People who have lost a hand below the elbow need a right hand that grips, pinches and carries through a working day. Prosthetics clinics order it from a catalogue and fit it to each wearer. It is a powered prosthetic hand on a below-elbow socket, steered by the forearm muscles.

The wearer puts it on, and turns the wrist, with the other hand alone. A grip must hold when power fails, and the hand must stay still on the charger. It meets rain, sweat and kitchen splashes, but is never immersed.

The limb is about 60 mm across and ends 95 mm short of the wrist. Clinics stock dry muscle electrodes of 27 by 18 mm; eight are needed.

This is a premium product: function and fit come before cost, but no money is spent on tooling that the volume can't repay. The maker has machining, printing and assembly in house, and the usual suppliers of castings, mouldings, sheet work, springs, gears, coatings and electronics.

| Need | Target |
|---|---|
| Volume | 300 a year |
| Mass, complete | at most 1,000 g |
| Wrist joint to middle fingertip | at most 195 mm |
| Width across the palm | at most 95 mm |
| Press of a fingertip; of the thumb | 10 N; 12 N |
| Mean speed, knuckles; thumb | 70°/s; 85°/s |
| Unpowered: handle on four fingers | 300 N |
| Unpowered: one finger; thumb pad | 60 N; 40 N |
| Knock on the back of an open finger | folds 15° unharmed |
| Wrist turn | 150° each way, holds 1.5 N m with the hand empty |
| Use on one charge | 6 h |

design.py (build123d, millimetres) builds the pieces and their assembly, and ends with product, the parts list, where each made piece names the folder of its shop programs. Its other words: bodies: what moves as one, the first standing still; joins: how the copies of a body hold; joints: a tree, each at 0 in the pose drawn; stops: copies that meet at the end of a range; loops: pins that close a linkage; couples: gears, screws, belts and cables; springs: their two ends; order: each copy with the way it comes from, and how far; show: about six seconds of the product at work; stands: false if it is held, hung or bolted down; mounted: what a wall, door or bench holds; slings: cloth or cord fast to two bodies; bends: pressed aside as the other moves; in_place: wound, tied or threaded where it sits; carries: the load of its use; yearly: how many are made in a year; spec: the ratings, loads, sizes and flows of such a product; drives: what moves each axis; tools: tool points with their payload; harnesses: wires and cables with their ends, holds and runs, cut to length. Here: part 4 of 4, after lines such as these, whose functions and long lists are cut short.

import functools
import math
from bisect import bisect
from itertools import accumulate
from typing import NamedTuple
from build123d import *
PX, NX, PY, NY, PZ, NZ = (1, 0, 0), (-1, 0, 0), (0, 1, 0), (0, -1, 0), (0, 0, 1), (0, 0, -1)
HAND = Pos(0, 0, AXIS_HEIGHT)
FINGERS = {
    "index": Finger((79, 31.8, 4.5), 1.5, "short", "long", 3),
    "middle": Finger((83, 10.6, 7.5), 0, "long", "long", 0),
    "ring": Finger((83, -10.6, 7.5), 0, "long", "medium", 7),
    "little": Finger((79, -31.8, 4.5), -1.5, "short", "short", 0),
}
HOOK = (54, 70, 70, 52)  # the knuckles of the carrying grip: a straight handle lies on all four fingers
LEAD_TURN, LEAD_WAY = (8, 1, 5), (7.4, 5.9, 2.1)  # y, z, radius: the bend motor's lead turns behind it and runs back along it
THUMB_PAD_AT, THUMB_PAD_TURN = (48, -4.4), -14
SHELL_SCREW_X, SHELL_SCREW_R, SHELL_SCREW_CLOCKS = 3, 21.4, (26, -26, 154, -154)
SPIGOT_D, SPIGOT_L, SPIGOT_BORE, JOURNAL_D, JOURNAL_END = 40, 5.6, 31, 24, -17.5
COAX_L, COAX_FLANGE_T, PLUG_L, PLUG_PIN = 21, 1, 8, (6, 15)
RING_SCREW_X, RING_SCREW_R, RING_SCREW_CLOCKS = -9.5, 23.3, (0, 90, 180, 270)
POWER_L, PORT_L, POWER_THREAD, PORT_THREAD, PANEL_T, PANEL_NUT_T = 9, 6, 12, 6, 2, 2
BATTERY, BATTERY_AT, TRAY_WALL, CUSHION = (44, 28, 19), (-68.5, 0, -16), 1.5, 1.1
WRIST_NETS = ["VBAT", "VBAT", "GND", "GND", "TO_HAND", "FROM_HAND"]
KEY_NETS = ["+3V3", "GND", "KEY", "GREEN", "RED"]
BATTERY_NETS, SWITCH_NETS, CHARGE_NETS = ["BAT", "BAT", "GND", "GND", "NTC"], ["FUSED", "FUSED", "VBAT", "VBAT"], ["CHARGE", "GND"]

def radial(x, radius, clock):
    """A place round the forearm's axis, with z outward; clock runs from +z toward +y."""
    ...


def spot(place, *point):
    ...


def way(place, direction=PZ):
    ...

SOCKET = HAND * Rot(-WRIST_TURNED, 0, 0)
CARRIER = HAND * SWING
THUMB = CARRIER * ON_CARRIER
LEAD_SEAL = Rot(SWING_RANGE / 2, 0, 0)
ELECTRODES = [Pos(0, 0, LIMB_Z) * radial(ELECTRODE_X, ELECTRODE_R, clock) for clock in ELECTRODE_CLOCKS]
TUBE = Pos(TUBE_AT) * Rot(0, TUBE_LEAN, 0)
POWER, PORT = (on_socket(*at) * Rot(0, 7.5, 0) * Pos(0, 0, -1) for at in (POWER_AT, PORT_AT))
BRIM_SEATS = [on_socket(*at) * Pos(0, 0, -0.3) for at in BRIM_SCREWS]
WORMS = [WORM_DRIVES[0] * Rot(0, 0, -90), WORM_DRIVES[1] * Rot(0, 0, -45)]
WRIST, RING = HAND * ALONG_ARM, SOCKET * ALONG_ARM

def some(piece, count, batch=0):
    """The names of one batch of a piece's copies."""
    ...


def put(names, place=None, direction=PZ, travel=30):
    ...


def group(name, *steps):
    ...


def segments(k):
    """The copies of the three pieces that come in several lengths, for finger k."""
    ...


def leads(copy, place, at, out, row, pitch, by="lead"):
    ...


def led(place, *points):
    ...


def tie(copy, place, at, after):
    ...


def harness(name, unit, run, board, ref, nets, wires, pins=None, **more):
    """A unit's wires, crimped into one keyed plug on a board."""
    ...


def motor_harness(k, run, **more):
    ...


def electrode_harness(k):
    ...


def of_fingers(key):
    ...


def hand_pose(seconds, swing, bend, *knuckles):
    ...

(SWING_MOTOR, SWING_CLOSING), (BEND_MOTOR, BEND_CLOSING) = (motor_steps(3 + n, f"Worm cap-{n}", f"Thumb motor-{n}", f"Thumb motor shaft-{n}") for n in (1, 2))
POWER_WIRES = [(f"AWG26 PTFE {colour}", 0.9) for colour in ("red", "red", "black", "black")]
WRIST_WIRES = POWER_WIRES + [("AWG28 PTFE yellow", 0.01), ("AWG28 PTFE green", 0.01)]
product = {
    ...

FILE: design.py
    # Thumb: 45 mN m rated and 150 at the 1 A limit, through a 24:1 worm at 30 % with its guides. Screws and worms lock themselves, so there are no brakes.
    # Polished worms run on the bronze wheels in MoS2 grease. Mean flank pressure on 3.5 of face, after ISO 14521: 270 MPa rated, 500 at peak, and 750 at rest under 40 N on the pad,
    # with 70 MPa of shear at the root. Each axis finds its zero on its open stop
    "drives": [*of_fingers("drives"),
               *({"joint": joint, "by": [f"Thumb motor-{n}", f"Thumb motor shaft-{n}"], "rated": 0.32, "peak": 1.08, "speed": 85} for n, joint in ((1, "thumb swing"), (2, "thumb bend")))],
    "tools": [*of_fingers("tools"), {"on": "Thumb pad-1", "at": spot(THUMB, 62, -13, 0), "payload_kg": 1.2}],
    # The payloads are the grip forces: the motors build them up in a moment at peak current, and are then switched off
    # Rails: VBAT, 7.4 V from the battery through the 4 A fuse, the power switch and two pairs of slip ring contacts: 1.8 A running, held to 4 A in a full grip.
    #        +3V3, one regulator in the hand (radio, encoders, button: 45 mA) and one in the socket (controller, electrodes: 15 mA).
    #        Charge, 12 V from the port through a 1 A fuse to the collector's charger U3: 8.4 V at 0.67 A ahead of the power switch, cut off by the pack's thermistor.
    # Drives: index and middle on U2, bend and swing on U3, little and ring on U4, each limited to 1 A; motor and encoder share a six-wire lead to J1 to J6.
    # Sensors: eight electrodes on the collector's J1 to J8, which talks to the hand over the slip ring's last two contacts; the mode key on the main board's J8.
    # Stop: the power switch opens VBAT ahead of every driver; screws and worms then hold the grip. A charger on the port is sensed, and locks the drives out.
    "harnesses": [
        *(motor_harness(k, [45, *led(HAND, (16, side * 28, 7), (22, side * 27, 12), (33, side * 30, 12.5), (39, side * 28, 15.5))]) for k, side in ((0, 1), (3, -1))),
        *(motor_harness(k, [50, *led(HAND, (20, side * 13.5, 8), (25, side * 19, 9.5), (40, side * 21, 9.5), (49, side * 26.5, 12))]) for k, side in ((1, 1), (2, -1))),
        motor_harness(4, [72, *led(HAND, (44, -28, -12), (34, -21, -12), (28, -13, -6), (22, -11, -0.5), (17, -11, 6), (19, -17, 13))]),
        motor_harness(5, [70, *led(THUMB, (45, 9, 3), (40, *LEAD_WAY[:2]), (20, *LEAD_WAY[:2]), (10, 5, 8.4), (0, 1, 8.5)), "carrier", 70, *led(CARRIER, (27.5, -4, 6.8), (26, -13.5, 0)),
                          *led(HAND, (26.5, -1.5, -15), (28, 3, -5), (24, 5, -0.5)), "chassis", 55, *led(HAND, (18, -7, -0.5), (13, -2, -1), (16, 9, 2), (17, 16, 10))], after="Thumb pin-1",
                      holds={"carrier": tie("Thumb carrier-1", CARRIER, (30, 7, 6.4), "Thumb pin-1"), "chassis": tie("Chassis-1", HAND, (21.5, 0.5, -1.2), "Shoulder screw-1")}),
        harness("Mode key", {"board": "Button board-1", "ref": "J1"}, [29, *led(HAND, (16, 7, 4), (20.5, 9, 10))], "Main board-1", "J8", KEY_NETS,
                [(f"AWG32 flex {colour}", 0.02) for colour in ("red", "black", "white", "green", "orange")]),
        harness("Hand supply", leads("Coaxial bushing-1", WRIST, (0, 0, JOURNAL_END + COAX_L), PZ, PX, 1), [34, *led(HAND, (14, -2, 3), (20, -4.7, 12))],
                "Main board-1", "J7", WRIST_NETS, WRIST_WIRES),
        # The leads of wrist, switch and port have service loops: they are plugged while the hand or the outer socket is still 100 off its place
        harness("Wrist supply", leads("Coaxial plug-1", RING, (0, 0, JOURNAL_END - PLUG_L), NZ, PY, 1),
                [130, *led(SOCKET, (-31, 6, 8), (-28, 0, 17), (-28, -14, 10), (-28, -18, -4), (-29, -8, -16), (-31, 6, -17), (-33, 16, -10), (-34, 16, 4))], "Collector board-1", "J9", WRIST_NETS, WRIST_WIRES),
        harness("Battery", leads("Battery-1", SOCKET * Pos(BATTERY_AT), (BATTERY[0] / 2, -8, 12), PX, PY, 1.2), [27, *led(SOCKET, (-36.5, -9, 2))],
                "Collector board-1", "J10", BATTERY_NETS, POWER_WIRES + [("AWG28 PTFE white", 0.001)]),
        harness("Power switch", leads("Power switch-1", SOCKET * POWER, (0, 0, -POWER_L), NZ, PX, 4, "solder"),
                [140, *led(SOCKET, (-46, -3, 15), (-35, -5, 17), (-35, -14, 14), (-46, -18, 14), (-64, -21, 15), (-86, -18, 17), (-81, -7, 24), (-67, 0, 24))], "Collector board-1", "J11", SWITCH_NETS,
                [(f"AWG26 PTFE {colour}", 0.9) for colour in ("red", "red", "orange", "orange")], (1, 1, 2, 2)),
        harness("Charging port", leads("Charging port-1", SOCKET * PORT, (0, 0, -PORT_L), NX, PY, 2.5, "solder"),
                [140, *led(SOCKET, (-70, 20, 15), (-86, 17, 16), (-82, 11, 24), (-62, 12, 24), (-40, 11, 20), (-35, 6, 15), (-45, 10, 14), (-62, 10, 19))],
                "Collector board-1", "J12", CHARGE_NETS, [("AWG28 PTFE red", 0.6), ("AWG28 PTFE black", 0.6)]),
        *map(electrode_harness, range(len(ELECTRODES)))],
    "order": [
        *of_fingers("order"), SWING_MOTOR, BEND_MOTOR,
        group("swing drive", put("Swing housing-1"), *(put(name, WORMS[0], NZ) for name in ("Worm guide-1", "Worm-1", "Worm guide-2")), *SWING_CLOSING,
              put(some("Swing dowel", 2), HAND)),
        group("web", put("Thumb web-1"), put("Lead seal-1", CARRIER * LEAD_SEAL)),
        group("carrier", put("Thumb carrier-1"), put("Swing bush-1", CARRIER, NX), put("Worm wheel-2", CARRIER, PY), put("Wheel pin-2", CARRIER, PZ)),
        group("thumb tip", put("Thumb cover-1"), put("Thumb pad-1", THUMB * Rot(0, 0, THUMB_PAD_TURN), NY)),
        group("thumb", put("Thumb body-1"), *(put(name, THUMB, PX, 50) for name in ("Worm guide-3", "Worm-2", "Worm guide-4")), *BEND_CLOSING,
              put("@carrier", THUMB, NY), put(["Thumb pin-1", "Bend stop pin-1"], THUMB), put("Thenar cover-1", CARRIER, NY, 40), put("Cover screw-1", CARRIER, NZ),
              put("Neck bridge-1", CARRIER, PX), put("Thumb boot-1", THUMB, PX, 50), put("@thumb tip", THUMB, PX), put("Cover screw-2", THUMB, NZ),
              *({**put(lacing), "in_place": "tied"} for lacing in ("Cuff lacing-1", "Sleeve lacing-1")),
              *(put(name, CARRIER, PX) for name in ("Swing seal-1", "Worm wheel-1", "Wheel pin-1"))),
        group("wrist ring", put("Socket ring-1"), put(["Wrist bush-1", "Stop pin-1"], HAND, PX), put("Ring seal-1", HAND, NX)),
        group("wrist", put("Wrist collar-1"), put("Stop pin-2", HAND, NX), put("@wrist ring", HAND, NX), put("Friction washer-1", HAND, NX),
              put("Wave spring-1", HAND, NX), put(["Coaxial bushing-1", "Coaxial plug-1"], HAND, NX), put("Clamp plate-1", HAND, NX), put(some("Clamp screw", 2), HAND, NX)),
        group("hand", put("Chassis-1"), put(some("Wrist dowel", 2), HAND, NX), put("@swing drive", HAND, NZ), put("Swing screw-1", HAND, NZ), put("Rib screw-1", HAND),
              put("@web", HAND, NZ), put(some("Web screw", 2), HAND, NZ),
              put("@thumb", HAND, NZ, 40), put("Shoulder screw-1", HAND, NX, 60), put("Drum plug-1", HAND, NX), put("Swing stop pin-1", HAND, PX),
              put(some("Standoff", 4), HAND), *(put(f"@{name} module", HAND) for name in FINGERS), put(some("Outer module screw", 4) + some("Inner module screw", 4), HAND, NZ),
              put("@wrist", HAND, NX), put(some("Wrist screw", 4), HAND, NX, 40), put("Plug holder-1", HAND, NX), put(some("Holder screw", 2), HAND, NX),
              put("Main board-1", HAND), put("Button board-1", HAND), put(some("Board screw", 4), HAND), put("Button-1", HAND), put("Light guide-1", HAND),
              put("Back shell-1", HAND, PZ, 50), put("Palm cover-1", HAND, NZ, 50), put(some("Palm screw", 2), HAND, NZ, 40),
              *(put(screw, HAND * radial(0, 0, clock)) for screw, clock in zip(some("Shell screw", 4), SHELL_SCREW_CLOCKS))),
        group("outer socket", put("Outer socket-1"),
              put("Switch seal-1", SOCKET * POWER), put(["Power switch-1", "Power key-1"], SOCKET * POWER), put("Switch nut-1", SOCKET * POWER, NZ, 12),
              put("Port seal-1", SOCKET * PORT), put("Charging port-1", SOCKET * PORT), put("Port nut-1", SOCKET * PORT, NZ, 12)),
        put("Inner socket-1"),
        *(put(name, SOCKET * place) for name, place in zip(some("Brim insert", 4) + some("Electrode", 8), BRIM_SEATS + ELECTRODES)),
        put("Battery tape-1", SOCKET), put("Battery-1", SOCKET), put("Collector board-1", SOCKET), put(some("Collector screw", 2), SOCKET),
        {**put("Socket seal-1"), "in_place": "wound"}, put("@outer socket", SOCKET, PX, 160),
        *(put(screw, SOCKET * seat) for screw, seat in zip(some("Brim screw", 4), BRIM_SEATS)),
        {**put("Pull-in tube-1"), "path": [way(SOCKET * TUBE, (0, 0, -28)), way(SOCKET, (-130, 0, 0))]}, put("@hand", HAND, PX, 40),
        *(put(screw, SOCKET * radial(0, 0, clock)) for screw, clock in zip(some("Ring screw", 4), RING_SCREW_CLOCKS))],
    "show": [{"light": True, "seconds": 0.2}, hand_pose(0.3, 0, 0, 14, 0, 0, 0), hand_pose(0.3, 0, 0, 0, 14, 0, 0), hand_pose(0.3, 0, 0, 0, 0, 14, 0), hand_pose(0.3, 0, 0, 0, 0, 0, 16),
             hand_pose(1, 75, 15, 10, 0, 0, 0), hand_pose(0.6, 75, 32, 33, 10, 5, 0), hand_pose(0.6, 90, 0, 0, 0, 0, 0),
             {"move": {"wrist": 70}, "seconds": 0.7}, hand_pose(0.6, 90, 10, 25, 25, 27, 30), hand_pose(1.1, 0, 0, *HOOK), hand_pose(0.3, 0, 0, 70, 70, 70, 70), hand_pose(0.6, 15, 45, 60, 70, 70, 70),
             {"move": {joint: 0 for joint in ("wrist", "thumb swing", "thumb bend", *FINGERS)}, "seconds": 0.9}],
    "stands": False,
    "mounted": ["Inner socket-1"],  # it isn't bolted down, but worn on the limb
    "carries": [{"on": [segments(k)[0] for k in range(len(FINGERS))], "newtons": 300, "way": list(PX)}],
    # 530 g for the hand; 350 g for sockets, battery and electrodes is an estimate
    "spec": {"grams": 880, "volts": 7.4, "run_hours": 6,
             "loads": [{"on": "Finger pad-2", "newtons": 10, "way": list(PZ)}, {"on": "Proximal long-1", "newtons": 60, "way": list(PZ)},
                       {"on": "Proximal short-1", "newtons": 60, "way": list(PZ)}, {"on": "Thumb pad-1", "newtons": 40, "way": way(THUMB, PY)}]},
}
